We build handling and press-tending cells and keep them running under long service contracts.
For these cells we need a floor-mounted six-axis industrial robot arm, 200 a year.

1. It carries 150 kg, gripper included, with the load's centre up to 200 mm ahead of the tool face and 150 mm off its axis.
2. Reach from the turning axis to the wrist centre is 3.07 m.
3. Travel and speed: turret ±180° at 100°/s; shoulder 60° back and 80° forward at 85°/s; elbow from 12° to 200° between the two arms at 95°/s; forearm roll ±360° at 150°/s; wrist bend ±120° at 150°/s; flange ±360° at 240°/s.
4. The tool face follows ISO 9409-1-125-6-M10.
5. The arm weighs no more than 1,400 kg. Its base, lifting points included, stands within 1.2 x 0.9 m.
6. We lift it by forklift, with tines up to 150 x 60 mm that adjust to 800 mm between centres. Folded for transport, it fits in 2.3 x 1.2 x 1.9 m.
7. Our cabinet holds six servo drives on 380 V three-phase, the 24 V brake outputs and the stop circuit. All its cables plug in at the rear of the base.
8. Positions survive a power-off. Any backup cells can be changed within five minutes without losing them.
9. If power fails, the loaded arm stays where it is. If control fails at full speed, turret and shoulder are stopped within a few degrees of their travel.
10. It works indoors, in dust and occasional splashes.
11. Our fitters change any motor in the cell without taking a joint apart, and reset every axis with hand gauges.
12. The maker is a foundry with its own machine shop. It makes patterns and drilling jigs, but no permanent metal moulds.

## Design

**What 150 kg at three metres asks of each joint**

The payload weighs 1,471 N. Its centre lies 250 mm of hand plus 200 mm ahead of the wrist centre and 150 mm to the side, a lever of √(450² + 150²) = 474 mm. That is 0.70 kN m at the wrist, and about 0.75 with the hand's own weight. The flange sees 1,471 x 0.15 = 221 N m.

At the elbow the payload's lever is 1,677 + 474 mm, which gives 3.2 kN m. With forearm, hand and elbow I estimate 4.7 kN m. At the shoulder the stretched arm asks about 10.2 kN m with the load at the tool face, and 0.3 more with its centre at the limit. The shoulder therefore decides the layout.

**Holding up the shoulder**

Without help, the shoulder would need nearly twice the 5.6 kN m that a 5.5 kW motor gives through a 201:1 reducer. A counterweight 0.6 m behind the joint would need 5,700 / (9.81 x 0.6) = 970 kg to give 5.7 kN m, and that breaks the mass limit. A gas cylinder is lighter, but it loses pressure and becomes a service item.

I choose three nested coil springs in a swinging housing, which pull on a 210 mm crank on the lower arm. With the arm upright, the crank points almost straight at the housing's trunnions, so the pull of about 12 kN makes little torque. At 80° forward the springs are 212 mm shorter and pull 27.5 kN on a lever of 206 mm, or 5.7 kN m. I estimate that at most 5.5 kN m is left to the drive in any pose.

The rod is 42CrMo4. At its 19.6 mm neck the stress is 27,500 / 302 = 91 MPa. The trunnions sit in spherical plain bearings, which follow the yoke as its cheeks bend.

**Six drives from three motor sizes**

| Axis | Ratio | Rated N m | Need at rest, N m | Top speed at motor's limit |
|---|---|---|---|---|
| Turret | 4 x 35.6 | 3,140 | none | 126°/s |
| Shoulder | 201 | 5,600 | 5,530 | 90°/s |
| Elbow | 185 | 4,900 | 4,730 | 97°/s |
| Roll | 2 x 91 | 930 | 750 and a little for the one-sided wrist | 165°/s |
| Bend | 1.6 x 121 | 920 | 750 | 155°/s |
| Flange | 105 | 500 | 221 | 286°/s |

Rated torque and top speed don't come together: above its rated speed a motor gives constant power. The turret has no weight to lift. With an estimated 3,000 kg m² at full stretch, 3,140 N m gives it about 1 rad/s².

Shoulder, elbow and flange motors plug straight into their reducers. Turret and roll need hollow centres for cables, so there a spur pair sets the motor to one side. The roll pair runs at up to 21 m/s, in an oil bath.

**Where the wrist motors go**

Both wrist motors could stand behind the elbow and drive long shafts through the forearm. Those shafts would fill the bore that the leads need, and add bearings to service. At the wrist the two motors weigh 13 kg and cost the elbow 6.5 x 9.81 x (1.44 + 1.66) = 198 N m, 4% of its rating. I accept that.

A bend motor in line with its reducer would stand about 200 mm further out than the present cover. It lies 222 mm behind the joint instead and drives by a 20 mm toothed belt. Peak pull is 19 N m / 38.2 mm = 500 N, against 620 allowed.

**One bearing pair for the whole forearm**

The roll reducer is an open set without main bearings, yet the whole forearm hangs on this joint. Its adapter is therefore a spindle on two 140 x 195 mm taper roller bearings, back to back. At the elbow's peak torque I estimate 110 kN on each, against a static rating of 325. The other reducers carry their links on their own bearings, whose tilting ratings must be confirmed with the supplier.

**Iron behind the elbow, aluminium ahead of it**

Two hundred sets a year and no metal moulds point to sand castings with machined seats. Base, turret, yoke, spring housing, lower arm and elbow are ductile iron. Cores form their gear rooms and cable ways, and most machined faces carry 3 to 4 mm of stock.

Forearm tube and wrist body are A356, since iron would weigh 2.6 times as much where the elbow must lift it. The tube is 194 mm across with an 11 mm wall. The payload puts about 8.5 MPa in it at rest.

Spindle parts, spring seat and guide are turned from C45. Gears, trunnions and crank pin are 16MnCr5, hardened where they run. Lids, brackets and fork frames are cut by laser. Gear flanks are hobbed with 0.15 mm of stock, hardened and then ground by a gear shop, since teeth hobbed to size would keep the distortion from hardening.

**Stopping a runaway**

Turning through a full ±180° leaves no room for a fixed turret stop, because dog and stop both have width. A dog on the turret throws a lever over in the base instead, and the lever stops it a degree past either end. The lever is 42CrMo4, 40 x 25 mm in section. In a crash it bends and is renewed: I estimate 4.7 kJ arriving and 6 kJ of capacity.

At the shoulder, a dog on the lower arm presses polyurethane pads flat against cast lugs, so no screw takes the blow. Each pad takes 3.5 kJ, and about 3.3 arrives. The folded end of the elbow has a pad too.

**Leads with room to twist**

Power and signal leads rise through an 82 mm lined sleeve in the turret. Those for the upper arm run in a 44 mm conduit through the lower arm to a junction box on the elbow, and the wrist leads pass a 46 mm sleeve in the roll axis. About 1.8 m of loose lead takes 360° of roll, or 200° a metre, in cable made for 360. The flange motor's leads are held by a clamp on the bend axis, so that bending only twists them.

The three sockets at the rear differ in size. Three AA cells under a lid keep the encoder counts, and a 0.47 F capacitor on their board, whose components the program leaves out, is to bridge a change: 0.47 x 0.5 V / 0.6 mA = 390 s.

**Building it and mending it**

The turret, with its reducer, is lowered on the base and bolted from below. Yoke, lower arm with both its reducers, balancer, elbow, forearm, wrist and hand follow. The balancer is closed in a press.

Each motor comes off from outside. The bend motor also needs its belt cover and belt removed. Lip seals keep the grease in behind shoulder, elbow and flange motors. The arm must be propped first, because the brake leaves with the motor. For the shoulder motor it must be tied down as well: when it is folded and unloaded, the balancer lifts it with about 4.5 kN m against about 2 of weight. In the folded pose, gauge pins pass from link to link at every axis. The turret reducer's carrier screws sit under the base, so changing that reducer means lifting the robot off the floor.

**Check against the brief**

The changes in point 9 are not yet in the model: it still has the shoulder's polyurethane pads and the turret's weaker lever and seat. Life under long service isn't shown: fatigue of the balancer's springs and the life of the reducers must be worked out for a press-tending cycle.

1. Payload: to be tested with the load's centre at its limit. The calculated torque leaves only 1% to spare at the shoulder and 3% at the elbow, and the estimates may be out by more. Before release both sums must be redone with weighed parts; if they exceed the ratings, the balancer needs stiffer springs and the elbow a larger reducer.
2. Reach: met. At 80° forward the level reach is 290 + 1,103 + √(1,664² + 210²) = 3,070 mm. With a forearm tube 14 mm shorter the links would still add up to 3,073 mm, but the level reach would be only 290 + 1,103 + 1,663 = 3,056 mm. Those 14 mm cost about 30 N m at shoulder and elbow, counted in point 1.
3. Travel: met, the joints' ranges are those asked for. Speed: reached by ratio and motor speed, but not shown under full load: at 85°/s the shoulder motor gives only 5,500 W x 0.8 / 1.48 rad/s = 3.0 kN m for long. By the same sum the elbow falls to 2.7 kN m at its top speed, and roll and bend to 0.6. The motors' short-time torque at these speeds and their heating over a cycle must be worked out before release, then tested with the full load.
4. Tool face: met, with six M10 threads on a 125 mm circle, an 80 mm pilot and a 10 mm dowel hole.
5. Mass: met. The links add up to about 1,270 kg of the 1,400 allowed. Base: met, 1,014 x 766 mm over fork feet and sockets, within 1,200 x 900.
6. Forklift: met, with 176 x 102 mm openings 764 mm apart, for tines of 150 x 60 set to that distance, within the 800 they adjust to. Folded size: met, about 1.95 x 1.0 x 1.7 m, within 2.3 x 1.2 x 1.9.
7. Cabinet: met, since power, brake and encoder leads of all six 380 V motors end in the three rear sockets.
8. Backup: 6.5 minutes by calculation; to be tested.
9. Holding: to be tested; the shoulder brake must hold 5,530 / 201 = 28 N m. Stops: missed on distance. A shoulder pad touches 1° past the travel and then gives 40 mm at a 260 mm radius, another 9°. The turret's lever, as it bends, lets the turret run on by an estimated 10°. Their energy is to be tested, with little margin in the pads. Before release, metal blocks that crush at a steady force must replace the shoulder's pads, and the turret needs a stronger lever and seat, so that both stop within about 5° of their travel. Over the last 4° that means 3,300 J / 18 mm = 183 kN on the shoulder's lugs and 4,700 J / 19 mm = 247 kN on the turret's dog, seat and reducer: all must still be checked for it, and the seat for room above the cable tunnel. Roll, bend, flange and the open end of the elbow have only the controller's limits, which must also keep the folded wrist off base and floor.
10. Dust and splashes: gaskets, O-rings and lip seals close the gear rooms and connector box, but the belt cover has no gasket in the model and needs one; to be tested.
11. Motor change and resetting: met, as each motor unbolts from outside while its reducer stays in place, and 8 and 6 mm gauge pins set all six axes.
12. Maker: met, with patterns and jigs only; a gear shop grinds the flanks.

design.py (build123d, millimetres) builds the pieces and their assembly, and ends with product, the parts list, where each made piece names the folder of its shop programs. Its other words: bodies: what moves as one, the first standing still; joins: how the copies of a body hold; joints: a tree, each at 0 in the pose drawn; holds_by: the pair that keeps a setting, or hand, or load; stops: copies that meet at the end of a range; loops: pins that close a linkage; couples: gears, screws, belts and cables; followers: pushed along until they touch; springs: their two ends; cables: drawn only; order: each copy with the way it comes from, and how far; show: about six seconds of the product at work; stands: false if it is held, hung or bolted down; mounted: what a wall, door or bench holds; pushed: stays until it is moved on; yearly: how many are made in a year; spec: the ratings, loads, sizes and flows of such a product; drives: what moves each axis; tools: tool points with their payload; unit: two parts of one bought reducer or screw. Part 1 of 5:

FILE: design.py
"""Six-axis handling robot, 150 kg at 3.07 m reach, folded as it is shipped."""

import math
from collections import namedtuple
from functools import cache

from build123d import *


# ---- Axes
J2_X, J2_Z = 290, 660  # shoulder, ahead of the turret's axis and above the floor
ARM_LENGTH = 1120  # J2 to J3
ELBOW_OFFSET = 210  # J3 to the forearm's axis
FOREARM_LENGTH = 1664  # J3 to the wrist centre, along the forearm
HAND_LENGTH = 250  # wrist centre to the tool face
ARM_LEAN, FOREARM_DROOP, HAND_BEND = 59, 17, 102  # shipping pose: back from upright, down from level, up from the forearm
ARM_RANGE = (-60, 80)  # from upright, forward positive
ELBOW_RANGE = (12, 200)  # angle between lower arm and forearm
TURRET_SWING, ROLL_SWING, BEND_SWING = 180, 360, 120  # each way

# ---- Shop allowances
STOCK = 4  # on machined faces of castings
DRAFT = 2  # degrees
EDGE_BREAK = 0.4  # on cut edges that a hand meets
PILOT_PLAY = 0.06  # on the diameter, off the spigot
PRESS, SLIP, BEARING_FIT = 0.06, 0.03, 0.02  # on the diameter of a ground seat: tight, pushed in by hand, and under a bearing's ring
O_CORD, O_GROOVE, O_DEPTH, O_SETBACK = 3, 4, 2.4, 8  # O-rings of the reducers: cord, groove width and depth, place behind the flange
MOTOR_CORD, MOTOR_GLAND = 2, (2.7, 1.6)  # O-rings round a motor's pilot: cord, width and depth of the recess
PITCH = {3: 0.5, 4: 0.7, 5: 0.8, 6: 1, 8: 1.25, 10: 1.5, 12: 1.75, 16: 2, 20: 2.5, 24: 3}
CLEAR = {3: 3.4, 5: 5.5, 6: 6.6, 8: 9, 10: 11, 12: 13.5, 16: 17.5, 20: 22}
COUNTERBORE = {5: 10, 6: 11, 8: 15, 10: 18, 12: 20, 16: 26, 20: 33}
SMALL_DOWEL = (8, 20)  # they clock carriers, flanges and the zero block
DIAMOND_HEADS, DIAMOND_PLAY = {8: (3, 7), 12: (4, 10)}, 0.01  # a pin beside a pilot or a round dowel has a diamond head, g6: width of its lands and across its relief
MASTERING_PIN, WRIST_MASTERING_PIN = 8, 6  # in the shipping pose a gauge passes from link to link at every axis
GASKET_T, GASKET_GAP = 2, 1.7  # free and squeezed

# ---- Cycloidal reducers. Depths count back from the output face; a screw ring is (count, thread, pitch circle).
# A carrier with a grip is bolted through from behind; one with a spigot belongs to an open set without main bearings.
# Through the centre hole in the carrier of J5 an anvil backs the input while its bearing is pressed on; the swing plate then closes it over an O-ring.
Reducer = namedtuple("Reducer", "flange pilot carrier length flange_from flange_to case_ring carrier_ring hub hub_to bore through ratio kg dowels face_seal grip spigot centre_hole", defaults=(0, 0, 0, 0))
J1_REDUCER = Reducer(440, 380, 320, 110, 58, 88, (16, 12, 412), (12, 16, 260), 160, 133, 106, False, 35.6, (38, 36, 6), [(-130, 0)], 187)
J2_REDUCER = Reducer(395, 340, 290, 140, 50, 85, (16, 12, 368), (12, 16, 220), 60, 168, 0, True, 201, (37, 60, 1.8), [(-110, 0)], 275, 96)
J3_REDUCER = Reducer(325, 280, 240, 120, 35, 65, (16, 12, 303), (12, 16, 180), 60, 148, 0, True, 185, (21, 34, 1.6), [(-90, 0)], 225, 96)
J4_REDUCER = Reducer(240, 192, 164, 70, 0, 12, (24, 8, 220), (18, 8, 124), 100, 99, 64, False, 91, (5.6, 8.5, 2.5), [(41, 0)], 0, 36, 6)
J5_REDUCER = Reducer(189, 150, 125, 70, 8, 38, (12, 8, 170), (12, 10, 100), 20, 131, 0, False, 121, (4, 5.8, 0.4), [(34, 0)], 36, centre_hole=28)
J6_REDUCER = Reducer(170, 130, 100, 66, 8, 38, (12, 8, 150), (8, 10, 60), 30, 122, 0, False, 105, (4, 3.6, 0.4), [(41, 0), (-29, 29)])  # friction under its screws carries 1.3 kN m; should that slip, each pin takes 15 kN at peak torque
OUTPUT_RECESS = 4  # each carrier stands so deep in its link
OUTLET_BACK, OUTLET_ACCESS = 18, 13  # grease outlets of J5 and J6: behind the output face, and the hole that they are reached by

# ---- Spindle of J4, on two taper roller bearings ISO 355 T4DB140, back to back in the reducer's oil bath
# Forearm and payload ask 3.2 kN m at rest and 9.4 at J3's peak torque: 110 kN on each bearing, which bears 325.
ROLL_BORE, ROLL_OD, ROLL_WIDTH, ROLL_CONE, ROLL_CUP = 140, 195, 29, 27, 21
ROLL_RIB, ROLL_TRACK, ROLL_SHOULDER = 165, (176, 190), (181, 8)  # the cone's back face, both ends of the cup's track, bore and width of the shoulder between the cups
ROLL_SHIM = (ROLL_BORE, 170, 1)  # DIN 988, picked for 0.03 of preload
ROLL_PILOT, ROLL_NOSE, ROLL_ROOM = 200, 5, 190  # spigots that centre the housing on the reducer's case, and the cap in the housing: diameter, length, bore
ROLL_SEAL, ROLL_CAP_T, ROLL_CAP_GRIP = (155, 180, 15), 21, 8

# ---- Angled servo plugs: thread, coded insert, body, and the nose that the lead leaves by, so high over the socket's foot
Plug = namedtuple("Plug", "thread pitch insert d height nose_d nose")
MAIN_PLUG, SMALL_PLUG, ENCODER_PLUG, SOCKET_H = Plug(40, 1.5, 34, 46, 30, 26, 44), Plug(23, 1, 19, 30, 23, 18, 30), Plug(23, 1, 15, 28, 23, 16, 30), 12

# ---- Servo motors with brake and absolute encoder; key is (width, height above the shaft), sockets lie so far behind the flange, on a deck so far from the axis
Motor = namedtuple("Motor", "frame corner length cap plate pilot circle screw shaft shaft_length key end_thread sockets deck kg plugs", defaults=((SMALL_PLUG, ENCODER_PLUG),))
MAIN_MOTOR = Motor(180, 34, 320, 55, 18, 114.3, 200, 12, 35, 65, (10, 3), 8, (200, 290), 126, (24, 7), (MAIN_PLUG, ENCODER_PLUG))
ROLL_MOTOR = Motor(110, 20, 300, 25, 12, 95, 130, 8, 19, 42, (6, 2.5), 6, (215, 282), 55, (7, 2))
WRIST_MOTOR = Motor(100, 18, 215, 0, 10, 95, 115, 8, 19, 55, (6, 2.5), 6, (115, 185), 50, (5, 1.5))
MOTOR_WALL, CUP_FLOOR = 36, 32  # from a main motor's flange to the back of its reducer, and to the floor of the cup

# ---- Spur stages of J1 and J4, belt of J5
Stage = namedtuple("Stage", "module pinion wheel width ring")
J1_STAGE = Stage(2.5, 24, 96, 24, (6, 8, 136))
J4_STAGE = Stage(2, 45, 90, 20, (6, 6, 83))
BACKLASH = 0.1
J1_CENTRES, J4_CENTRES = (s.module * (s.pinion + s.wheel) / 2 for s in (J1_STAGE, J4_STAGE))
J1_MOTOR_BEARING = 106  # degrees round the turret
BELT_PITCH, BELT_WIDTH, BELT_TEETH, PULLEY_TEETH = 8, 20, 95, (30, 48)  # HTD 8M, good for 620 N; the motor's peak torque pulls 500
BELT_Z, BELT_BACK, BELT_LAND = -182.5, 1.5, 0.69
PULLEY_HUB, PULLEY_FLANGE, PULLEY_FACE, PULLEY_GAP = (40, 12), 1.5, 22, (7.2, 5.4)

# ---- Base
RING_D, RING_TOP = 470, 168
FOOT_H = 26
FOOT_HALF = [(1522, 0, -1200), (285, 262, 60), (232, 312, 60), (0, 768, -450), (-232, 312, 60), (-285, 262, 60)]  # circles that the outline touches: x, y, radius
FLARE = [(20, 610, 504, 120), (50, 548, 488, 160), (90, 498, 479, 205), (130, 477, 474, 230), (RING_TOP, 470.4, 470.4, 235)]  # z, length, width, corner
BASE_WALL = 20
J1_SEAT, BASE_PLATE, WELL_D, SLEEVE_SEAT = 119, 30, 404, 92
BASE_HOLLOW = [(-STOCK - 2, 620, 506, 120), (40, 540, 490, 160), (J1_SEAT - BASE_PLATE - 2, 470, 468, 205)]  # as the flare, less the wall
BOX_REAR, BOX_FRONT, BOX_W, BOX_H = -390, -250, 350, 246
ANCHORS, ANCHOR_D, FLOOR_DOWEL = [(300, 262), (240, 326)], 24, (274, 298)
PANEL_T, LID_T = 3, 6
LID_AT, LID_SIZE = (-329, 65), (112, 170)
ZERO_BLOCK, ZERO_AT, ZERO_PIN = (76, 44, 14), (-305, -85), 27
Socket = namedtuple("Socket", "y z thread rings")
BASE_SOCKETS = [Socket(-20, 184, 36, (1, 6, 12, 18)), Socket(-20, 120, 50, (1, 8, 15)), Socket(-20, 56, 42, (3, 9))]  # signals, upper arm power, J1 and J2 power: no plug fits another's socket
SOCKET_FLAT = 1.5  # against turning
EARTH_AT, BASE_EARTH, EARTH_WASHER_T = (-75, 45), (-370, -100, 42), 0.7  # on the panel, and on a boss in the box
J1_GREASE_Y, J1_OUTLET = 146, (0, 239, 104)  # old grease leaves under the carrier
BOX_RECESS, BOX_RECESS_W, BOX_SHOULDER, BOX_WALL = -270, 256, 146, 14  # the box is hollowed for the dog and lever of J1
BOX_NICHE, BOX_NICHE_AT = (46, 64, 14), (-244, 122, 96)  # they core out the box's shoulders
LUG_W, LUG_T, LUG_END, LUG_TUBE, LUG_BARREL = 10, 1.7, 18, 5.5, 8  # ring terminal 6 mm2, M6
BOARD_SIZE, BOARD_T, BOARD_HOLES, BOARD_GAP, BOARD_SOCKET = (64, 110), 1.6, (54, 100), 10, 46

# ---- End stops
# J1: a dog on the turret throws a lever over in its pocket, so that it stops a degree past half a turn each way.
# In a crash the tempered lever bends at 7.5 kN m, and is renewed. It takes 6 kJ before the dog could pass; the loaded arm brings 4.7 at full speed and reach.
LEVER_AT, LEVER_SIZE, LEVER_LEAN, LEVER_PIN = (-252, 0, 120), (118, 40, 25), 28, (20, 60)
LEVER_KEEPER = (BOX_RECESS - BOX_WALL, 0, LEVER_AT[2] - LEVER_PIN[0])  # screw of the washer that keeps the lever's pin in
TURRET_DOG_R, TURRET_DOG_W = 266, 44
# J2 and J3: dogs cast on the lower arm squeeze their buffers flat against cast lugs, so that no screw takes the blow.
# The loaded arm, its weight and the rotor bring 3.3 kJ at J2: the pad gives 40 of its 75 and ends at 200 kN, before the balancer's springs close.
STOP_RADIUS, STOP_OVERRUN = 260, 1
DOG_LENGTH, DOG_END, DOG_BEARINGS = 100, 47, (-29, -2)  # along the radius, end from the middle plane, degrees off the arm's line at J2 and J3
DOG_SPLAY, DOG_SETBACK = 13, 28  # a buffer stands square to the radius that lies so many degrees off its dog, whose flank is so far behind that radius
BUFFER_SIZE, BUFFER_Z, BUFFER_PLATE, BUFFER_SCREWS = (100, 75, 80), 87.5, 5, (-26, 26)
STOP_LUG, STOP_LUG_TOP, STOP_EAR = (104, 56), 122, (-32, 42)  # length and thickness at the tip, its top, and both faces of the ear that it stands on
LUG_SPREAD, LUG_RAKE, EAR_DISH = 0.3, 30, 22  # its back spreads toward the root and leans in toward the top; the ear is dished behind it

# ---- Forklift frames
FORK_X, FORK_Y, FORK_PAD = 130, 382, 30
FORK_T, FORK_W, FORK_H = 20, 232, 180
FORK_WINDOW, FORK_SILL = (176, 102), 52
FORK_FOOT, FORK_FOOT_X = (84, 250), 154
FORK_SCREW_X, FORK_SCREWS_Y = 12, (60, 100)  # from the middle of the foot

# ---- Turret
SKIRT_Z, DECK_Z, GEAR_ROOM_Z = 173, 310, 284
HEM_D, HEM_TOP = 464, 186  # the skirt steps in above its edge
TOWER_D = 416
NECK = [(240, 70, 225, 70), (330, 94, 290, 112), (420, 100, 380, 84), (510, 102, 446, 50), (600, 100, 474, 36)]  # z, rear, front, half width
NECK_WALL, NECK_ROOF, NECK_WINDOW, NECK_WINDOW_AT = 20, 222, 56, (214, 0, 372)  # its roof is an arc round J2
PLATFORM = (-244, 64, -300)  # rear, front and outer edge under the yoke
PLATFORM_UNDER = (266, 269, 274)  # on the middle plane, 100 out and at the edge: 9 clear of the zero block

# ---- Balancer and its yoke
TRUNNION_X, TRUNNION_Z, BALANCER_Y = -292, 632, -190
CHEEK_IN, CHEEK_OUT, CHEEK_BOSS_D = 163, 200, 160  # from the balancer's axis
TRUNNION_BORE = 60
CHEEK_HEAD = (TRUNNION_X, TRUNNION_Z, CHEEK_BOSS_D / 2)
OUTER_CHEEK = [CHEEK_HEAD, (-348, 418, -140), (-194, 362, 22), (-20, 460, 118), (50, 408, 46), (-230, 330, 325)]
INNER_CHEEK = [CHEEK_HEAD, (-594, 396, -300), (-268, 340, 22), (-124, 340, 22)]
YOKE_FLOOR, YOKE_GRIP = 342, 30
YOKE_PLAN = [(-300, 0), (-300, -85), (-210, -380), (60, -380), (60, -160), (-100, -120), (-100, 0)]
YOKE_SCREWS = [(-215, -85), (-215, -175), (-215, -262), (-110, -262), (30, -200), (-40, -262)]
YOKE_DOWELS, DOWEL_D, DOWEL_L = [(-160, -130), (-10, -215)], 12, 40
CHEEK_HOLES = [(-248, 468), (-280, 480), (-266, 510), (-298, 522)]
CHEEK_BOSSES = [(x, z) for x in (-92, -35) for z in (487, 545)]
CHEEK_RIBS, CHEEK_RIB, CHEEK_RIB_FOOT = (-120, -63), (13, 50, 13), 375  # wedges on the outer cheek: thickness, length and height
CHEEK_BEAD = [(-278, z, 14) for z in (330, 450)]  # along the rear edge of the inner cheek
SHELL_D, SHELL_WALL, SHELL_REAR, SHELL_FRONT, SHELL_MOUTH = 286, 11, -222, 272, 242
SHELL_BOSS = 158  # trunnion faces from the axis
FRONT_CAP_T, REAR_COVER_D, REAR_COVER_T, REAR_RING = 34, 136, 4, (6, 8, 112)
FRONT_RING, TRUNNION_RING = (12, 10, 260), (6, 8, 104)
CRANK = (-10, 210)  # on the lower arm
ROD_D, ROD_LENGTH, EYE_NECK, EYE_D, EYE_W = 45, 494, 60, 76, 40
SEAT_T = 16
SPRINGS = {"outer": (232, 22.5, 7.5, 7), "middle": (176, 17.5, 10.25, 1), "inner": (130, 13, 14.25, -5)}  # outside diameter, wire, active coils, step in seat and cap; ends ground
SPRING_FREE = {"outer": 630, "middle": 630, "inner": 610}  # together 74 N/mm: 12 kN with the lower arm upright, 27.5 kN at full stretch
GUIDE_D, GUIDE_LENGTH, GUIDE_FLANGE, GUIDE_RING = 64, 104, (98, 10), (6, 8, 82)
BUSH_D, BUSH_L, WIPER_D, WIPER_W = 50, 30, 55, 7
KEEPER_AT = (CRANK[0] + 29, CRANK[1] + 4)  # screw of the washer that keeps the crank pin in

# ---- HK4020 needle bearings of the crank
NEEDLE_BEARING_BORE = 40  # shaft diameter, inside the needles
NEEDLE_BEARING_OD = 47  # outside diameter, once pressed in
NEEDLE_BEARING_L = 20  # width
NEEDLE_BEARING_NEEDLE = 2.5  # needle diameter
NEEDLE_BEARING_N = 41  # needles
NEEDLE_BEARING_WALL = 1.0  # cup wall
PIN_D, NEEDLE_SEAT, NEEDLE_W = NEEDLE_BEARING_BORE, NEEDLE_BEARING_OD - 0.03, NEEDLE_BEARING_L  # shaft h6, seat N7

# ---- GE30 spherical plain bearings of the trunnions, ISO 12240-1; they follow the yoke's cheeks as these bend
SWIVEL_BORE, SWIVEL_OD, SWIVEL_SPHERE, SWIVEL_PLAY = 30, 47, 40.7, 0.04
SWIVEL_INNER_W, SWIVEL_OUTER_W = 22, 18
SWIVEL_SEAT, SWIVEL_Z = SWIVEL_OD - 0.03, SHELL_BOSS - SWIVEL_INNER_W / 2 - 0.5  # seat N7; their middle from the balancer's axis

# ---- Lower arm: x from J2 to J3, y to the rear, z out from the robot's middle plane
ARM_OUTLINE = [(0, 0, 190), (260, 1594, 1800), (930, -1364, -1200), (ARM_LENGTH, 0, 175), (440, 1750, -1700), (370, 530, -480), (-55, 47, 118)]
ARM_FACE, ARM_BACK, ARM_PARTING, ARM_FLOOR = 126, 131, 152, 170
ARM_CROWN, ARM_CROWN_R = (480, -50, 314), 2750  # highest point and radius of the outer face
ARM_EDGE, ARM_WALL, DOG_WALL = 20, 12, 28
ELBOW_RECESS = [(ARM_LENGTH, 0, 136), (965, -42, 66)]  # a teardrop round two circles: x, y, radius
SHOULDER_POCKET = [(0, 0, 132), (72, -80, 66)]
CRANK_LUG = [(-150, 90), (-44, 272), (52, 236), (140, 80)]
CRANK_SLOT, CRANK_FACE = (166, 214), 250
ARM_PADS = [(850, -55), (173, -84)]
PAD_SIZE, PAD_H, PAD_HOLES = (134, 34), 14, (-50, -16, 16, 50)
ARM_PORTS = [(1224, 0), (-20, 72), (-70, -20)]
ARM_CLAMP = (930, -42)
RECESS_HOLE = (1196, 10)  # leaves 5 of iron to the hole of a carrier screw

# ---- Elbow housing: x along the forearm, y up, z out toward the lower arm; from J3
ELBOW_D, ELBOW_SIDE = 350, 120
BARREL_REAR, BARREL_FRONT, BARREL_D = 202, 327, 240
BARREL = [(BARREL_REAR - STOCK, 58, 335, 236, 84), (250, 66, 335, 236, 98), (294, 83, 331, 239, 112), (BARREL_FRONT + STOCK, 90, 330, 240, 118)]  # x, bottom, top, width, corner
ELBOW_WALL = [(-125, 115), (40, 220), (205, 292), (290, 250), (290, 160), (200, 62), (120, 20)]
GEAR_CASE_W, GEAR_CASE_FRONT = 122, 272
SIGHT_HOLE = (-172, 20, 104)  # in the cup's skirt, over the seal of J3
ELBOW_BOSSES = [(x, y) for x in (154, 187, 228, 261) for y in (205, 239)]
JUNCTION_BOX, JUNCTION_AT = (100, 130, 64), (263, 210, -122)
INLET_D, INLET_H, INLET_T, INLET_SCREWS = 70, 34, 4, [(0, -50), (0, 50)]  # the wrist conduit's flange

# ---- Forearm and wrist: the wrist's x counts from its centre
TUBE_FROM, TUBE_TO, TUBE_D, TUBE_WALL, TUBE_FLANGE, WRIST_FLANGE = 446, 799, 194, 11, 22, 22
TUBE_RING, TUBE_PILOT, FLANGE_SCREW, FLANGE_WASHER = (12, 10, 220), 180, 45, (20, 2)  # 36 kN a screw, 160 MPa under a washer; J3's peak torque pulls 10 kN
ROOT_D, ROOT_BAND = 200, 24  # the tube's turned end
ROOT_RING, ROOT_PILOT, ROOT_BORE, ROOT_LENGTH = (18, 10, 174), 150, 142, 48  # 36 kN a screw; J3's peak torque pulls 12 kN
ROOT_CLEAR = 12  # ISO 273 coarse, as the tube's threads are drilled in a jig on the casting
RIM_NOTCHES, RIM_NOTCH, ROLL_NOTCH = 12, (12, 7), (6, 4)  # round the bearing housing: width and length; mastering notch of J4: depth and radial run
WRIST_ROWS = [(-852, 97, -97, 97, 96, 0), (-760, 98, -99, 98, 96, 0), (-670, 100, -108, 101, 98, 0), (-580, 101, -132, 105, 100, 0), (-490, 96, -165, 110, 102, 0), (-400, 66, -192, 117, 98, 3),
              (-320, -2, -205, 123, 68, 8), (-250, -72, -208, 125, 38, 12), (-180, -110, -208, 123, 22, 11), (-100, -120, -208, 117, 16, 5), (0, -120, -208, 110, 16, 0)]  # x, near side, far side, half height, corner, middle
SCOOP_MOUTH, SCOOP_TOP = [(-400, 0, 126), (-30, 0, 100)], 114  # the hollow that runs down to the J5 motor, and on between two rails to the hub: x, y, radius
SCOOP_FLOOR, SCOOP_END, SCOOP_EDGE = 102, (-30, 3, 72), 9  # its floor's radius round the motor, circle in the hub, and fillet
WRIST_WALL, WRIST_HUB_D = 11, 224
J5_OUTPUT, J5_MOTOR_SEAT, BELT_FLOOR, COVER_SEAT = -76, -140, -168, -210  # z
J5_MOTOR_AT, MOTOR_PLATE_D, MOTOR_PLATE_T = (-221.7, 22), 180, 12
BELT_TRAVEL, JACK_FACE = 6, -108  # the motor plate slides so far, and a bolt in its rim jacks it off this face of the hub to tension the belt
BELT_ROOM, COVER_RIM, COVER_T, MOTOR_HOLE = [(0, 0, 72), (J5_MOTOR_AT[0], 12, 66)], 22, 3, 96
WRIST_WINDOW, WINDOW_D, WINDOW_NECK, WINDOW_BOSS, WINDOW_LANE = (-490, -30, 0), 54, 46, 80, 9  # the way out for the leads and their plugs
WRIST_PAD, WRIST_PAD_AT, WRIST_PAD_HOLES = (26, 76), (-777, 0, 103), (-24, 24)
WRIST_DRAIN = (-468, -110, 8)
SWING_D, SWING_T, TONGUE_W, TONGUE_TO = 210, 25, 144, 150
TONGUE_T, TONGUE_SCREWS = 24, [(x, y) for x in (109, 135) for y in (-58, -20, 20, 58)]
TONGUE_DOWELS, TONGUE_DOWEL_OUT = [(128, -39), (128, 39)], 16  # they carry the torque of J5
J5_MASTERING, J6_MASTERING = (103.5, -34), (73, 120)  # radius and angle on the hand
HAND_D, HAND_FROM, J6_OUTPUT = 184, 95, 225
J6_DOWEL_RING, CAP_SET_SCREW, CAP_SET_WAYS = (2, 8, J6_REDUCER.case_ring[2]), (6, 6), ("-X", "-Y")  # dowels of J6's case, and the set screws that hold the cap on it
FLANGE_D, FLANGE_PILOT, FLANGE_RING, FLANGE_DOWEL = 160, 80, (6, 10, 125), 10  # ISO 9409-1-125-6-M10

# ---- Harness
CONDUIT_D, WRIST_CONDUIT_D = 44, 36
TRUNK_D, MAIN_LEAD_D, SMALL_LEAD_D = (20, 14), (13, 8), (10, 7)  # power, signal
BRACKET_T, BRACKET_W, BRACKET_FOOT, BRACKET_AXIS, GLAND_THREAD = 3, 72, 48, 56, 50
BRACKET_CORNER, GLAND_HOLE = 24, GLAND_THREAD + 0.5
GROMMET_T, GROMMET_SQUEEZE, GROMMET_SLIT, GROMMET_X = 20, 0.12, 0.5, -268  # thickness, oversize as a share of the opening's area, slit to each lead, place in the tunnel
TUNNEL, TUNNEL_Z = (170, 68, 14), 48  # width, height and corner of the way from the connector box
LANES = {"power": (-20, 66), "signal": (-52, 60), "J1 power": (-4, 34), "J1 encoder": (30, 62), "J2 power": (30, 34), "J2 encoder": (52, 62)}  # y, z in the tunnel
YOKE_CLAMP = (54, -280)
TWIN_CLAMP, CLAMP_LANE = (20, 44, 22), 12  # length along the leads, width and height; each lead from the screw
J1_CLAMP, J2_CLAMP = (-186, 440), (248, 546)  # on the inner cheek and on the shoulder
ARCH_R, ARCH_CLIMB, ARCH_RISE = 120, 60, 145  # the arch of J6's leads: its first bend's radius and angle, and its height over the clamp
LEAD_CLAMP_Z, LEAD_FOOT, LEAD_SCREWS = 112, (40, 56, 86), [(8, 71), (28, 71)]  # a bracket on the hand holds J6's leads on the axis of J5: the foot's end in y and edges in z, and its screws

# ---- Sizes that follow
J1_MOTOR_AT = (J1_CENTRES * math.cos(math.radians(J1_MOTOR_BEARING)), J1_CENTRES * math.sin(math.radians(J1_MOTOR_BEARING)), DECK_Z)
J2_FLANGE_Y = J2_REDUCER.flange_to - ARM_FACE - OUTPUT_RECESS
J2_MOTOR_Y = J2_REDUCER.length + MOTOR_WALL - ARM_FACE - OUTPUT_RECESS
J3_FLANGE_Z = ARM_FACE + OUTPUT_RECESS - J3_REDUCER.flange_to
J3_MOTOR_Z = ARM_FACE + OUTPUT_RECESS - J3_REDUCER.length - MOTOR_WALL
J4_OUTPUT = BARREL_FRONT + J4_REDUCER.flange_to
ROLL_CUPS = (ROLL_SHIM[2] + ROLL_WIDTH, ROLL_SHIM[2] + ROLL_WIDTH + ROLL_SHOULDER[1])  # their backs, from J4's output face
ROLL_SEAM = ROLL_CUPS[1] + ROLL_CUP + ROLL_NOSE
J4_MOTOR_Y = ELBOW_OFFSET + J4_CENTRES
WRIST_REAR = TUBE_TO - FOREARM_LENGTH
SWING_FACE = J5_OUTPUT - OUTPUT_RECESS + SWING_T
TONGUE_FACE = SWING_FACE - SWING_T + TONGUE_T
DOG_ROOT = ARM_BACK + 2
STOP_GAP = BUFFER_SIZE[2] / math.cos(math.radians(DRAFT)) - DOG_SETBACK - DOG_ROOT * math.tan(math.radians(DRAFT))  # from a buffer's radius to the foot of its lug
POCKET_FLOOR = LEVER_AT[2] - LEVER_SIZE[1] / 2 - 5
TURRET_DOG_Z = LEVER_AT[2] + ((TURRET_DOG_W + LEVER_SIZE[1]) / 2 / math.cos(math.radians(LEVER_LEAN)) + TURRET_DOG_R * math.radians(STOP_OVERRUN)) / math.tan(math.radians(LEVER_LEAN))  # centre of its nose

SIDE = Plane.XZ.location  # x forward, y up, z toward the lower arm's side
ARM = SIDE * Pos(J2_X, J2_Z) * Rot(0, 0, 90 + ARM_LEAN)
ELBOW = ARM * Pos(ARM_LENGTH, 0) * Rot(0, 0, -90 - ARM_LEAN - FOREARM_DROOP)
WRIST = ELBOW * Pos(FOREARM_LENGTH, ELBOW_OFFSET)
HAND = WRIST * Rot(0, 0, HAND_BEND)
TRUNNION = Vector(TRUNNION_X, BALANCER_Y, TRUNNION_Z)
CRANK_PIN = (ARM * Pos(*CRANK, -BALANCER_Y)).position
ROD_REACH = (CRANK_PIN - TRUNNION).length
BALANCER = Plane(TRUNNION, CRANK_PIN - TRUNNION, (0, -1, 0)).location
SPRING_FROM = ROD_REACH - EYE_NECK - ROD_LENGTH
SPRING_TO = SHELL_FRONT + 18
SPRING_FITTED = round(SPRING_TO - SPRING_FROM + SPRINGS["inner"][-1], 2)


# ---- Features. A way is the side that the tool comes from; spots are the mouths of the holes.
WAYS = {"+X": (1, 0, 0), "-X": (-1, 0, 0), "+Y": (0, 1, 0), "-Y": (0, -1, 0), "+Z": (0, 0, 1), "-Z": (0, 0, -1)}
Flat = namedtuple("Flat", "name way at size above", defaults=(16,))  # a milled face, size along and across
Seat = namedtuple("Seat", "name way spots d depth lead above", defaults=(0, 0, 12))  # a round recess or spot face
Holes = namedtuple("Holes", "name way spots d depth kind through pitch point", defaults=("drill", True, None, 140))  # kind: drill, tap or ream; point: the drill's angle
Slots = namedtuple("Slots", "name way spots d depth travel")  # drawn out along x
Turned = namedtuple("Turned", "outside inside edge", defaults=((), 0.8))  # steps of (diameter, from, to) along z, and their chamfer
UP = (Align.CENTER, Align.CENTER, Align.MIN)


def facing(way, at=(0, 0, 0)):
    """The plane at a point whose normal is that way: an axis by its name, or a vector."""
    return Plane(at, (0, 1, 0) if "X" in way else (1, 0, 0), WAYS[way]) if way in WAYS else Plane(at, z_dir=way)


def ring(way, at, pattern, start=0.5):
    """The spots of a screw ring."""
    count, _, circle = pattern
    return [tuple((facing(way, at).location * place).position) for place in PolarLocations(circle / 2, count, 360 / count * start).local_locations]


def corners(x, y, z):
    return [(i * x, j * y, z) for i in (-1, 1) for j in (-1, 1)]


def polar(radius, angle, about=(0, 0)):
    return about[0] + radius * math.cos(math.radians(angle)), about[1] + radius * math.sin(math.radians(angle))


def tapped(name, way, spots, thread, depth, through=False, pitch=None):
    return Holes(name, way, spots, thread, depth, "tap", through, pitch or PITCH[thread])


def sunk(name, way, spots, thread, depth, head=None, above=12):
    """Counterbored holes for cap screws."""
    return [Holes(name, way, spots, CLEAR[thread], depth), Seat(name + " counterbores", way, spots, COUNTERBORE[thread], head or thread + 1, 0, above)]


def dowel_holes(name, way, spots):
    return Holes(name, way, spots, SMALL_DOWEL[0], SMALL_DOWEL[1] / 2 + 1, "ream", False)


def motor_seat(way, at, motor, depth=None, through=False, sealed=False):
    """Pilot and screws; a motor that closes a gear room has an O-ring round its pilot."""
    width, recess = MOTOR_GLAND if sealed else (0, 0)
    return [*[Seat("O-ring recess", way, [at], motor.pilot + 2 * width, recess)] * sealed,
            Seat("motor pilot", way, [tuple(Vector(at) - Vector(WAYS[way]) * recess)], motor.pilot, 5 - recess, 0.5 if sealed else 0.8),
            tapped("motor screws", way, ring(way, at, (4, motor.screw, motor.circle)), motor.screw, depth or 1.5 * motor.screw + 2, through)]


def taper_ports(way, spots, depth):
    """Grease ports for DIN 906 plugs, which need no sealing face."""
    return [Holes("taper ports", way, spots, 9, depth, through=False), tapped("taper ports", way, spots, 10, 12, False, 1)]


def grease_ports(way, spots, depth, face=20):
    return [Seat("grease port faces", way, spots, face, 0, 0, 8), Holes("grease ports", way, spots, 9, depth), tapped("grease port threads", way, spots, 10, 10, depth < 16, 1)]


def cutter_outline(feature):
    """Half the section of the room that a seat or hole takes, as (radius, height)."""
    r, depth = feature.d / 2, feature.depth
    if isinstance(feature, Seat):
        mouth = [(r + feature.lead, feature.above), (r + feature.lead, 0), (r, -feature.lead)] if feature.lead else [(r, feature.above)]
        return [(0, feature.above), *mouth, (r, -depth), (0, -depth)]
    if feature.through:
        return [(0, 3), (r, 3), (r, -depth - 1), (0, -depth - 1)]
    cone = math.tan(math.radians(90 - feature.point / 2))
    if feature.kind != "tap":
        return [(0, 3), (r, 3), (r, -depth), (0, -depth - r * cone)]
    core, floor = r - feature.pitch / 2, depth + 3 * feature.pitch
    return [(0, 3), (r, 3), (r, -depth), (core, -depth), (core, -floor), (0, -floor - core * cone)]


def revolved(points, plane=Plane.XY):
    """A solid of revolution about the plane's normal; a point is (radius, height) or (radius, height, fillet)."""
    with BuildPart(mode=Mode.PRIVATE) as solid:
        revolve(Plane.XZ * rounded_outline(points), Axis.Z)
    return plane.location * solid.part


def rounded_outline(points, radius=0):
    """A polygon with its corners rounded, each by its own third number or by the radius."""
    with BuildSketch(mode=Mode.PRIVATE) as sketch:
        Polygon(*[p[:2] for p in points], align=None)
        for point in points:
            if size := point[2] if len(point) > 2 else radius:
                fillet(sketch.vertices().sort_by_distance((*point[:2], 0))[0], size)
    return sketch.face()


def band(circles, grow=0):
    """The outline that a band takes, anticlockwise, round circles (x, y, radius); a negative radius is a hollow curve."""
    runs = []
    for (*a, ra), (*b, rb) in zip(circles, circles[1:] + circles[:1]):
        outward = math.degrees(math.atan2(b[1] - a[1], b[0] - a[0]) - math.acos((ra - rb) / math.dist(a, b)))
        runs.append((polar(ra + grow, outward, a), polar(rb + grow, outward, b), polar(1, outward + 90)))
    with BuildSketch(mode=Mode.PRIVATE) as sketch:
        with BuildLine():
            for (start, end, heading), (onward, _, _) in zip(runs, runs[1:] + runs[:1]):
                Line(start, end)
                TangentArc(end, onward, tangent=heading)
        make_face()
    return sketch.face()


def oblong(length, width, corner, at=(0, 0)):
    return rounded_outline([(at[0] + i * length / 2, at[1] + j * width / 2) for i, j in ((-1, -1), (1, -1), (1, 1), (-1, 1))], corner)


def disc_outline(d, holes=()):
    with BuildSketch(mode=Mode.PRIVATE) as sketch:
        Circle(d / 2)
        for hole, spots in holes:
            with Locations(*spots):
                Circle(hole / 2, mode=Mode.SUBTRACT)
    return sketch.face()


def ridged(length, width, corner, middle):
    """An oblong whose ends have draft both ways from a parting along its length."""
    drop = width / 2 * math.tan(math.radians(DRAFT))
    return rounded_outline([(middle + end * (length / 2 - drop * abs(side)), end * side * width / 2, corner * abs(side)) for end in (1, -1) for side in (-1, 0, 1)])


def slab(face, start, end, draft=0, edge=0, plane=Plane.XY):
    """An outline drawn out from one height to another, with draft, and its far edge rounded."""
    with BuildPart(mode=Mode.PRIVATE) as solid:
        extrude(Face(face.outer_wire()), abs(end - start), taper=draft)
        rises = solid.part.center().Z > 0
        if edge:
            fillet(solid.faces().sort_by(Axis.Z)[-1 if rises else 0].edges(), edge)
        if rises != (end > start):
            mirror(about=Plane.XY, mode=Mode.REPLACE)
    return plane.location * Pos(0, 0, start) * solid.part


def boss(d, height, plane, edge=2, draft=6):
    """A round cast boss, d across its top."""
    return revolved([(0, -height), (d / 2 + height * math.tan(math.radians(draft)), -height), (d / 2, 0, edge), (0, 0)], plane)


def blend(builder, radius):
    """Rounds the inside corners that the last feature made."""
    fillet(builder.edges(Select.NEW), radius)


def break_outline(builder):
    """Chamfers both edges round a plate."""
    chamfer([edge for face in builder.faces().filter_by(Plane.XY) for edge in face.outer_wire().edges()], EDGE_BREAK)


def ridge(d, plane):
    """Draft for a round end face that stands across the parting, which is the plane's x."""
    with BuildPart(mode=Mode.PRIVATE) as solid:
        extrude(Plane.YZ * rounded_outline([(-d / 2 - 1, -1), (d / 2 + 1, -1), (d / 2 + 1, 0), (0, d / 100), (-d / 2 - 1, 0)]), d, both=True)
        Cylinder(d / 2, 20, mode=Mode.INTERSECT)
    return plane.location * solid.part


def machine(features):
    """Cuts faces, seats and holes in the part that is being built."""
    for feature in features:
        if isinstance(feature, Flat):
            add(slab(oblong(*feature.size, 10), 0, feature.above, plane=facing(feature.way, feature.at)), clean=False, mode=Mode.SUBTRACT)
        elif isinstance(feature, Slots):
            with BuildSketch(*[facing(feature.way, spot) for spot in feature.spots], mode=Mode.PRIVATE) as slots:
                SlotCenterToCenter(feature.travel, feature.d)
            extrude(slots.sketch, -feature.depth, mode=Mode.SUBTRACT)
        else:
            cutter = revolved(cutter_outline(feature))
            with Locations(*[facing(feature.way, spot) for spot in feature.spots]):
                add(cutter, clean=False, mode=Mode.SUBTRACT)


def stepped(steps, edge, inside=False):
    """The (radius, z) outline of turned steps, with each edge chamfered; a step may give its own upper and lower chamfer, or a cone as (radial, along)."""
    sense, points = -1 if inside else 1, []
    for k, (d, low, high, *own) in enumerate(steps):
        proud = [not 0 <= n < len(steps) or sense * (d - steps[n][0]) > 2 * edge for n in (k - 1, k + 1)]
        top, foot = (size if isinstance(size, tuple) else (size, size) for size in (*own, edge, edge)[:2])
        points += [(d / 2 - sense * foot[0], low), (d / 2, low + foot[1])] if proud[0] else [(d / 2, low)]
        points += [(d / 2, high - top[1]), (d / 2 - sense * top[0], high)] if proud[1] else [(d / 2, high)]
    return points


def section(turned):
    """The half section of a turned piece, to be revolved about z."""
    outer = stepped(turned.outside, turned.edge)
    inner = stepped(turned.inside, turned.edge, True) or [(0, outer[0][1]), (0, outer[-1][1])]
    return Plane.XZ * rounded_outline(outer + inner[::-1])


# ---- Base
def flare(wall=0, rows=FLARE):
    with BuildPart(mode=Mode.PRIVATE) as solid:
        loft([Pos(0, 0, z) * oblong(length - 2 * wall, width - 2 * wall, corner - wall) for z, length, width, corner in rows])
    return solid.part


def lever_pocket():
    """Its flanks take the stop lever of J1 either way."""
    (x, _, z), (_, width, thickness), lean = LEVER_AT, LEVER_SIZE, math.radians(LEVER_LEAN)
    flank = [(rise * math.tan(lean) + width / 2 / math.cos(lean), z + rise, 0) for rise in (6, BOX_SHOULDER + 2 - z)]
    half = [(width / 2 + 4, POCKET_FLOOR, 8), *flank]
    with BuildPart(mode=Mode.PRIVATE) as pocket:
        add(slab(rounded_outline(half + [(-y, *rest) for y, *rest in half[::-1]]), x - thickness, x + thickness, plane=Plane.YZ))
        add(slab(oblong(thickness + 4, 4 * width, 2, (x, 0)), BOX_SHOULDER + 4, z - width, 1.2), mode=Mode.INTERSECT)
    return pocket.part


@cache
def base_form():
    rear = BOX_REAR - STOCK - 4
    with BuildPart() as form:
        add(slab(band(FOOT_HALF + [(-x, -y, r) for x, y, r in FOOT_HALF]), -STOCK, FOOT_H, 3, 6))
        add(flare())
        blend(form, 10)
        with BuildPart():  # connector box
            add(slab(oblong(BOX_FRONT - rear + 5, BOX_W + 10, 14, ((BOX_FRONT + rear + 5) / 2, 0)), -STOCK, BOX_H + STOCK, 1.2))
            add(slab(oblong(100, BOX_RECESS_W, 14, (BOX_RECESS + 47.5, 0)), BOX_H + 10, BOX_SHOULDER, 1.3), mode=Mode.SUBTRACT)
        blend(form, 6)
        add(slab(oblong(170, BOX_W + 2, 20, (BOX_FRONT + 55, 0)), -STOCK, BOX_SHOULDER, 1.5, 12))  # its shoulders on the ring
        add(lever_pocket(), mode=Mode.SUBTRACT)
        for x, y, _ in corners(FORK_FOOT_X, 296, 0):
            add(slab(oblong(FORK_FOOT[0] + 4, 76, 16, (x, y)), FOOT_H - 8, FORK_PAD + 3, 8))
        add(revolved([(0, J1_SEAT + OUTPUT_RECESS + 3), (WELL_D / 2, J1_SEAT + OUTPUT_RECESS + 3, 5), (WELL_D / 2 + 3, RING_TOP + 1), (0, RING_TOP + 1)]), mode=Mode.SUBTRACT)
        split(bisect_by=Plane.YZ.offset(BOX_REAR - STOCK))
    return form.part


PANEL_OPENING, LID_OPENING = (BOX_W - 50, BOX_H - 46, 16), (BOARD_SIZE[0] + 12, BOARD_SIZE[1] + 14, 8)


@cache
def base_room():
    """Hollow underside, cable tunnel and connector box."""
    with BuildPart() as room:
        add(flare(BASE_WALL, BASE_HOLLOW))
        fillet(room.faces().sort_by(Axis.Z)[-1].edges(), 10)
        add(slab(oblong(TUNNEL[0] + 40, 120, 14, (0, 62)), BOX_FRONT - 40, BOX_FRONT + 28, plane=Plane.YZ), mode=Mode.SUBTRACT)  # portal of the tunnel
        with BuildPart():
            add(slab(oblong(*PANEL_OPENING, (0, BOX_H / 2 + 1)), BOX_REAR - 14, BOX_RECESS - BOX_WALL, 0, 8, Plane.YZ))
            add([slab(oblong(*BOX_NICHE, (side * BOX_NICHE_AT[1], BOX_NICHE_AT[2])), BOX_RECESS - 2 * BOX_WALL, BOX_NICHE_AT[0], DRAFT, 8, Plane.YZ) for side in (-1, 1)])
            add(slab(oblong(24, 44, 11, (BASE_EARTH[1], BASE_EARTH[2] - 10)), BASE_EARTH[0] - 3, BASE_EARTH[0] + 26, plane=Plane.YZ), mode=Mode.SUBTRACT)  # earth boss
        add(slab(oblong(*TUNNEL, (0, TUNNEL_Z)), BOX_FRONT - 60, -150, plane=Plane.YZ))
        add(slab(oblong(*LID_OPENING, LID_AT), BOX_H - 40, BOX_H + STOCK + 2))
    return room.part


PANEL_SCREWS = [(i * (BOX_W / 2 - 13) / 3, BOX_H / 2 + j * (BOX_H / 2 - 12)) for i in (-3, -1, 1, 3) for j in (-1, 0, 1) if j or abs(i) == 3]
LID_SCREWS = [(x, y) for x, y, _ in corners(LID_SIZE[0] / 2 - 14, LID_SIZE[1] / 2 - 11, 0)]
ZERO_SCREWS, ZERO_DOWELS = [(-26, 0), (8, 0)], [(-9, -13), (-9, 13)]
BASE_CUTS = [
    Flat("sole", "-Z", (-25, 0, 0), (800, 790)),
    Seat("carrier screw faces", "-Z", ring("-Z", (0, 0, J1_SEAT - BASE_PLATE), J1_REDUCER.carrier_ring), 32),
    Seat("well floor", "+Z", [(0, 0, J1_SEAT + OUTPUT_RECESS)], J1_REDUCER.pilot + 10),
    Seat("carrier seat", "+Z", [(0, 0, J1_SEAT + OUTPUT_RECESS)], J1_REDUCER.carrier, OUTPUT_RECESS, 1),
    Seat("sleeve bore", "+Z", [(0, 0, J1_SEAT)], SLEEVE_SEAT, BASE_PLATE + 4, 1),
    Holes("carrier screws", "+Z", ring("+Z", (0, 0, J1_SEAT), J1_REDUCER.carrier_ring), CLEAR[16], BASE_PLATE + 2),
    Holes("drain holes", "+Z", ring("+Z", (0, 0, J1_SEAT + OUTPUT_RECESS), (4, 8, 360)), 9, BASE_PLATE + 6),
    dowel_holes("carrier dowel", "+Z", [(x, y, J1_SEAT) for x, y in J1_REDUCER.dowels]),
    Seat("O-ring recess", "+Z", [(0, J1_GREASE_Y, J1_SEAT)], 16, MOTOR_GLAND[1], 0, 1),
    Holes("grease way", "+Z", [(0, J1_GREASE_Y, J1_SEAT)], 8, J1_SEAT - J1_OUTLET[2], through=False),
    *taper_ports("+Y", [J1_OUTLET], J1_OUTLET[1] - J1_GREASE_Y + 5),
    Holes("pocket drain", "+Z", [(GROMMET_X + GROMMET_T + 4.5, 0, POCKET_FLOOR)], 6, POCKET_FLOOR - TUNNEL_Z - TUNNEL[1] / 2),
    Holes("box drain", "-Z", [(GROMMET_X - 5, 60, 0)], 6, TUNNEL_Z - TUNNEL[1] / 2),
    Holes("lever pin", "-X", [(LEVER_KEEPER[0], *LEVER_AT[1:])], LEVER_PIN[0], LEVER_PIN[1] + 0.5, "ream", False, point=118),
    tapped("keeper screw", "-X", [LEVER_KEEPER], 6, 12),
    Flat("box top", "+Z", ((BOX_REAR + BOX_FRONT) / 2, 0, BOX_H), (180, 380)),
    tapped("lid screws", "+Z", [(LID_AT[0] + x, LID_AT[1] + y, BOX_H) for x, y in LID_SCREWS], 6, 12),
    tapped("zero block screws", "+Z", [(ZERO_AT[0] + x, ZERO_AT[1] + y, BOX_H) for x, y in ZERO_SCREWS], 8, 14),
    dowel_holes("zero block dowels", "+Z", [(ZERO_AT[0] + x, ZERO_AT[1] + y, BOX_H) for x, y in ZERO_DOWELS]),
    *[Flat("fork pad", "+Z", at, (100, 96)) for at in corners(FORK_FOOT_X, 302, FORK_PAD)],
    tapped("fork screws", "+Z", [at for y in FORK_SCREWS_Y for at in corners(FORK_FOOT_X + FORK_SCREW_X, FORK_Y - y, FORK_PAD)], 16, FORK_PAD, True),
    Seat("anchor faces", "+Z", [at for x, y in ANCHORS for at in corners(x, y, FOOT_H - 1.5)], 40),
    Holes("anchor holes", "+Z", [at for x, y in ANCHORS for at in corners(x, y, FOOT_H)], ANCHOR_D, FOOT_H),
    Holes("floor dowels", "+Z", corners(*FLOOR_DOWEL, FOOT_H), 16, FOOT_H, "ream"),
    Flat("panel face", "-X", (BOX_REAR, 0, BOX_H / 2), (390, 280)),
    tapped("panel screws", "-X", [(BOX_REAR, y, z) for y, z in PANEL_SCREWS], 6, 16),
    Seat("earth face", "-X", [BASE_EARTH], 30),
    tapped("earth screw", "-X", [BASE_EARTH], 6, 13),
]


@cache
def make_base():
    with BuildPart() as base:
        add(base_form())
        add(base_room(), mode=Mode.SUBTRACT)
        machine(BASE_CUTS)
    return base.part


# ---- Turret
def stop_outline(angle, side, root, margin=0, spread=(0, LUG_SPREAD)):
    """A lug, or the ear under it, for a buffer that stands at this angle; it spreads toward its root, ahead and behind."""
    tip, face, back = STOP_RADIUS + STOP_LUG[0] / 2 + margin, STOP_GAP - margin, STOP_GAP + STOP_LUG[1] + margin
    points = [(root, face - spread[0] * (tip - root)), (tip, face), (tip, back), (root, back + spread[1] * (tip - root))]
    return Rot(0, 0, angle) * rounded_outline([(u, side * v) for u, v in points][::side], 6 + margin)


def stop_lug(angle, side):
    heel = (STOP_RADIUS + STOP_LUG[0] / 2, side * (STOP_GAP + STOP_LUG[1]), STOP_EAR[1] + 10)
    back = Vector(LUG_SPREAD, side).normalized() + Vector(0, 0, math.tan(math.radians(LUG_RAKE)))
    with BuildPart(mode=Mode.PRIVATE) as lug:
        add(slab(stop_outline(0, side, STOP_RADIUS - STOP_LUG[0] / 2), 0, STOP_LUG_TOP, DRAFT))
        split(bisect_by=Plane(heel, z_dir=back), keep=Keep.BOTTOM)
    return SHOULDER.location * Rot(0, 0, angle) * lug.part


def turret_dog():
    """The dog of J1, with a round nose that rolls on the lever as that bends."""
    with BuildPart(mode=Mode.PRIVATE) as dog:
        add(slab(band([(0, z, TURRET_DOG_W / 2) for z in (TURRET_DOG_Z, DECK_Z - 10)]), RING_D / 2 - 5, TURRET_DOG_R + 1, plane=Plane.YZ))
        Cylinder(TURRET_DOG_R, J2_Z, rotation=(0, 0, 180), align=UP, mode=Mode.INTERSECT)
    return dog.part


def neck(wall=0):
    with BuildPart(mode=Mode.PRIVATE) as solid:
        loft([Pos(0, 0, z) * oblong(x1 - x0 - 2.4 * wall, 2 * (half - wall), min(0.95 * half, 0.45 * (x1 - x0)) - 1.2 * wall, ((x0 + x1) / 2 - 0.2 * wall, 0)) for z, x0, x1, half in NECK])
    return solid.part


SHOULDER = Plane.XZ.shift_origin((J2_X, 0, J2_Z))
J2_DOG_UPRIGHT = 90 + DOG_BEARINGS[0]
J2_STOPS = [(J2_DOG_UPRIGHT - lean + side * (STOP_OVERRUN + DOG_SPLAY), side) for lean, side in zip(ARM_RANGE, (1, -1))]
J2_MASTERING = polar(STOP_RADIUS, J2_DOG_UPRIGHT + ARM_LEAN, (J2_X, J2_Z))

@cache
def turret_form():
    rear, front, outer = PLATFORM
    tower, top = facing("+Y", (J2_X, 0, J2_Z)), DECK_Z + 3
    with BuildPart() as form:
        add(revolved([(0, SKIRT_Z - STOCK), (HEM_D / 2, SKIRT_Z - STOCK), (HEM_D / 2, HEM_TOP), (RING_D / 2, HEM_TOP + 4, 6), (RING_D / 2, top + 20), (0, top + 20)]))
        with BuildPart():  # platform under the yoke
            add(slab(rounded_outline([(rear - 7, 0, 0), (rear, outer, 24), (front, outer, 24), (front + 7, 0, 0), (front, 20, 0), (rear, 20, 8)]), 250, top + 20))
            add(slab(rounded_outline([(30, PLATFORM_UNDER[0] + 2), *zip((0, -100, outer - 1), PLATFORM_UNDER), (outer - 1, 350), (30, 350)]), rear - 20, front + 20, plane=Plane.YZ), mode=Mode.INTERSECT)
        add(slab(oblong(196, 80, 12, (J1_MOTOR_AT[0], 306)), -100, -J1_MOTOR_AT[1] - 94, 1.5, 8, Plane.XZ))  # motor pad
        add(slab(rounded_outline([(-310, top), (0, top + 6), (310, top), (310, 400), (-310, 400)]), -300, 300, plane=Plane.YZ), mode=Mode.SUBTRACT)  # draft on the deck
        add(neck())
        blend(form, 6)
        add(revolved([(0, J2_FLANGE_Y - STOCK), (TOWER_D / 2 - 2, J2_FLANGE_Y - STOCK), (TOWER_D / 2, 0), (TOWER_D / 2 - 2, J2_MOTOR_Y - 2, 9), (140, J2_MOTOR_Y - 2), (132, J2_MOTOR_Y + STOCK), (0, J2_MOTOR_Y + STOCK)], tower))
        blend(form, 10)
        add(revolved([(0, -140), (TOWER_D / 2 + 90, -140), (TOWER_D / 2 + 5, J2_FLANGE_Y - STOCK, 8), (0, J2_FLANGE_Y - STOCK)], tower), mode=Mode.SUBTRACT)  # the neck clears the reducer
        add(turret_dog())
        for stop in J2_STOPS:  # stop lugs on their ears
            with BuildPart() as ear:
                add([slab(stop_outline(*stop, 120, 12, (0.45, 0.25)), 0, face, DRAFT, 3, SHOULDER) for face in STOP_EAR])
                add(stop_lug(*stop))
                blend(ear, 8)
                add(slab(stop_outline(*stop, TOWER_D / 2 + 14), STOP_EAR[0] - 1, STOP_EAR[0] + EAR_DISH, 5, 3, SHOULDER), mode=Mode.SUBTRACT)
        add(slab(Rot(0, 0, J2_DOG_UPRIGHT + ARM_LEAN) * band([(STOP_RADIUS, 0, 16), (TOWER_D / 2 - 20, 0, 30)]), 0, STOP_EAR[1], DRAFT, 3, SHOULDER))  # mastering ear
    return form.part


@cache
def turret_rooms():
    """Gear room of J1 and cup of J2."""
    step, pilot = J1_SEAT + J1_REDUCER.flange_to - STOCK, J1_REDUCER.pilot / 2 - STOCK
    skirt, cup = J1_REDUCER.flange / 2 + 4, J2_REDUCER.pilot / 2 - STOCK
    bosses = [boss(20, 10, facing("-Z", (x, y, GEAR_ROOM_Z - 7))) for x, y, _ in ring("+Z", J1_MOTOR_AT, (4, MAIN_MOTOR.screw, MAIN_MOTOR.circle)) if math.hypot(x, y) < pilot]  # they keep the motor's screw holes blind
    return [revolved([(0, SKIRT_Z - 10), (skirt, SKIRT_Z - 10), (skirt, step), (pilot, step), (pilot, GEAR_ROOM_Z, 4), (0, GEAR_ROOM_Z)]).cut(*bosses),
            revolved([(0, -140), (cup + 5, -140), (cup, J2_MOTOR_Y - CUP_FLOOR, 6), (0, J2_MOTOR_Y - CUP_FLOOR)], facing("+Y", (J2_X, 0, J2_Z)))]


@cache
def neck_room():
    """The neck is a closed box, with a round window in each side that holds its core."""
    with BuildPart() as room:
        add(neck(NECK_WALL))
        split(bisect_by=Plane.XY.offset(DECK_Z + 6))
        with Locations(SHOULDER):
            Cylinder(NECK_ROOF, RING_D, rotation=(0, 0, 90), mode=Mode.SUBTRACT)
        fillet(room.edges(Select.NEW) + room.faces().sort_by(Axis.Z)[0].edges(), 5)
        add([boss(NECK_WINDOW - 8, 150, facing(way, NECK_WINDOW_AT).offset(150), 0, DRAFT) for way in ("+Y", "-Y")])
    return room.part


J1_STEP = (0, 0, J1_SEAT + J1_REDUCER.flange_to)
J2_BACK = (J2_X, J2_MOTOR_Y, J2_Z)
J2_CLAMP_AT = (J2_CLAMP[0], J2_MOTOR_Y, J2_CLAMP[1])
TURRET_PORTS = {"+Z": [(100, 138, DECK_Z), (-158, 60, DECK_Z), (-45, -80, DECK_Z)], "+Y": [(J2_X + side * 114, J2_MOTOR_Y, J2_Z) for side in (-1, 1)]}
TURRET_CUTS = [
    Seat("skirt edge", "-Z", [(0, 0, SKIRT_Z)], RING_D + 10),
    Seat("J1 flange face", "-Z", [J1_STEP], J1_REDUCER.flange + 4),
    Seat("J1 pilot", "-Z", [J1_STEP], J1_REDUCER.pilot, J1_REDUCER.length - J1_REDUCER.flange_to + 2, 1),
    tapped("J1 case screws", "-Z", ring("-Z", J1_STEP, J1_REDUCER.case_ring), 12, 27),
    Flat("yoke seat", "+Z", (-138, -207, DECK_Z), (248, 206)),
    Flat("front of the yoke seat", "+Z", (20, -223, DECK_Z), (110, 174)),
    Flat("inner cheek seat", "+Z", (-178, -50, DECK_Z), (166, 130)),
    Flat("motor pad", "+Z", J1_MOTOR_AT, (186, 186)),
    Seat("seal face", "-Z", [(0, 0, GEAR_ROOM_Z + 2)], 134),
    Seat("seal seat", "-Z", [(0, 0, GEAR_ROOM_Z + 2)], 120, 13, 1, 4),
    Seat("sleeve way", "-Z", [(0, 0, GEAR_ROOM_Z)], 104, DECK_Z - GEAR_ROOM_Z + 11),
    *motor_seat("+Z", J1_MOTOR_AT, MAIN_MOTOR, sealed=True),
    Seat("pinion way", "+Z", [J1_MOTOR_AT], 70, DECK_Z - GEAR_ROOM_Z + 6),
    tapped("yoke screws", "+Z", [(x, y, DECK_Z) for x, y in YOKE_SCREWS], 16, 24),
    Holes("yoke dowels", "+Z", [(x, y, DECK_Z) for x, y in YOKE_DOWELS], DOWEL_D, DOWEL_L / 2, "ream", False),
    *grease_ports("+Z", TURRET_PORTS["+Z"], DECK_Z - GEAR_ROOM_Z + 2),
    Seat("J2 flange face", "-Y", [(J2_X, J2_FLANGE_Y, J2_Z)], TOWER_D + 2, 0, 0, 45),
    Seat("J2 pilot", "-Y", [(J2_X, J2_FLANGE_Y, J2_Z)], J2_REDUCER.pilot, J2_REDUCER.length - J2_REDUCER.flange_to + 2, 1),
    Flat("gate face", "+Y", (J1_MOTOR_AT[0], RING_D / 2 + 1, 290), (210, 80)),
    Seat("J2 motor face", "+Y", [J2_BACK], 296),
    *motor_seat("+Y", J2_BACK, MAIN_MOTOR),
    Seat("seal seat", "+Y", [(J2_X, J2_MOTOR_Y - 5, J2_Z)], 80, 15, 1),
    Seat("input way", "+Y", [J2_BACK], 66, CUP_FLOOR + 3),
    *sunk("J2 case screws", "+Y", ring("+Y", J2_BACK, J2_REDUCER.case_ring), 12, J2_MOTOR_Y - J2_FLANGE_Y, above=30),
    *grease_ports("+Y", TURRET_PORTS["+Y"], CUP_FLOOR + 1),
    Holes("mastering hole", "+Y", [(J2_MASTERING[0], -STOP_EAR[0], J2_MASTERING[1])], MASTERING_PIN, STOP_EAR[1] - STOP_EAR[0], "ream"),
    tapped("clamp screw", "+Y", [J2_CLAMP_AT], 6, 12),
]


@cache
def make_turret():
    with BuildPart() as turret:
        add(turret_form())
        add([*turret_rooms(), neck_room()], mode=Mode.SUBTRACT)
        machine(TURRET_CUTS)
    return turret.part


# ---- Balancer yoke
def cheek(circles, side):
    """One cheek with its trunnion boss; side 1 is the outer one."""
    plane = Plane.XZ.offset(-BALANCER_Y)
    with BuildPart(mode=Mode.PRIVATE) as solid:
        add(slab(band(circles), side * (CHEEK_IN + 3), side * (CHEEK_OUT - 4), 3, 11, plane))
        add(revolved([(0, CHEEK_IN - 3), (44, CHEEK_IN - 3), (50, CHEEK_IN + 6), (CHEEK_BOSS_D / 2 - 6, CHEEK_IN + 6), (CHEEK_BOSS_D / 2 - 9, CHEEK_OUT + 3), (0, CHEEK_OUT + 3)], facing("-Y" if side > 0 else "+Y", TRUNNION)))
    return solid.part


@cache
def yoke_form():
    outside, sole = BALANCER_Y - CHEEK_OUT + 4, DECK_Z - STOCK
    with BuildPart() as form:
        add(slab(rounded_outline([(-4, sole), (-312, sole, 40), (-374, 350), (-374, 400), (-360, 400), (-346, YOKE_FLOOR + 3, 24), (-30, YOKE_FLOOR + 3, 10), (-20, 385), (-4, 385)]), -320, 80, plane=Plane.YZ))
        add(slab(rounded_outline(YOKE_PLAN, 14), sole - 1, 420), mode=Mode.INTERSECT)
        add([cheek(OUTER_CHEEK, 1), cheek(INNER_CHEEK, -1)])
        for x, z in CHEEK_BOSSES:
            add(boss(25, 16, facing("-Y", (x, outside - 13, z))))
            blend(form, 4)
        thickness, length, height = CHEEK_RIB
        for x in CHEEK_RIBS:
            with BuildPart():
                add(slab(oblong(thickness, length, 4, (x, CHEEK_RIB_FOOT + length / 2)), -outside - 3, height - outside + 1, 5, plane=Plane.XZ))
                split(bisect_by=Plane((x, outside - height, CHEEK_RIB_FOOT), z_dir=(0, length, 3 - height)))
            blend(form, 2)
        add(slab(band(CHEEK_BEAD), -BALANCER_Y - CHEEK_IN - 8, -BALANCER_Y - CHEEK_IN + 9, 8, 3, Plane.XZ))
    return form.part


def clamp_screws(x, y, z, sense=1):
    return [(x - sense * 32, y + side * 24, z) for side in (-1, 1)]


J1_CLAMP_AT = (J1_CLAMP[0], BALANCER_Y + CHEEK_OUT - 4, J1_CLAMP[1])
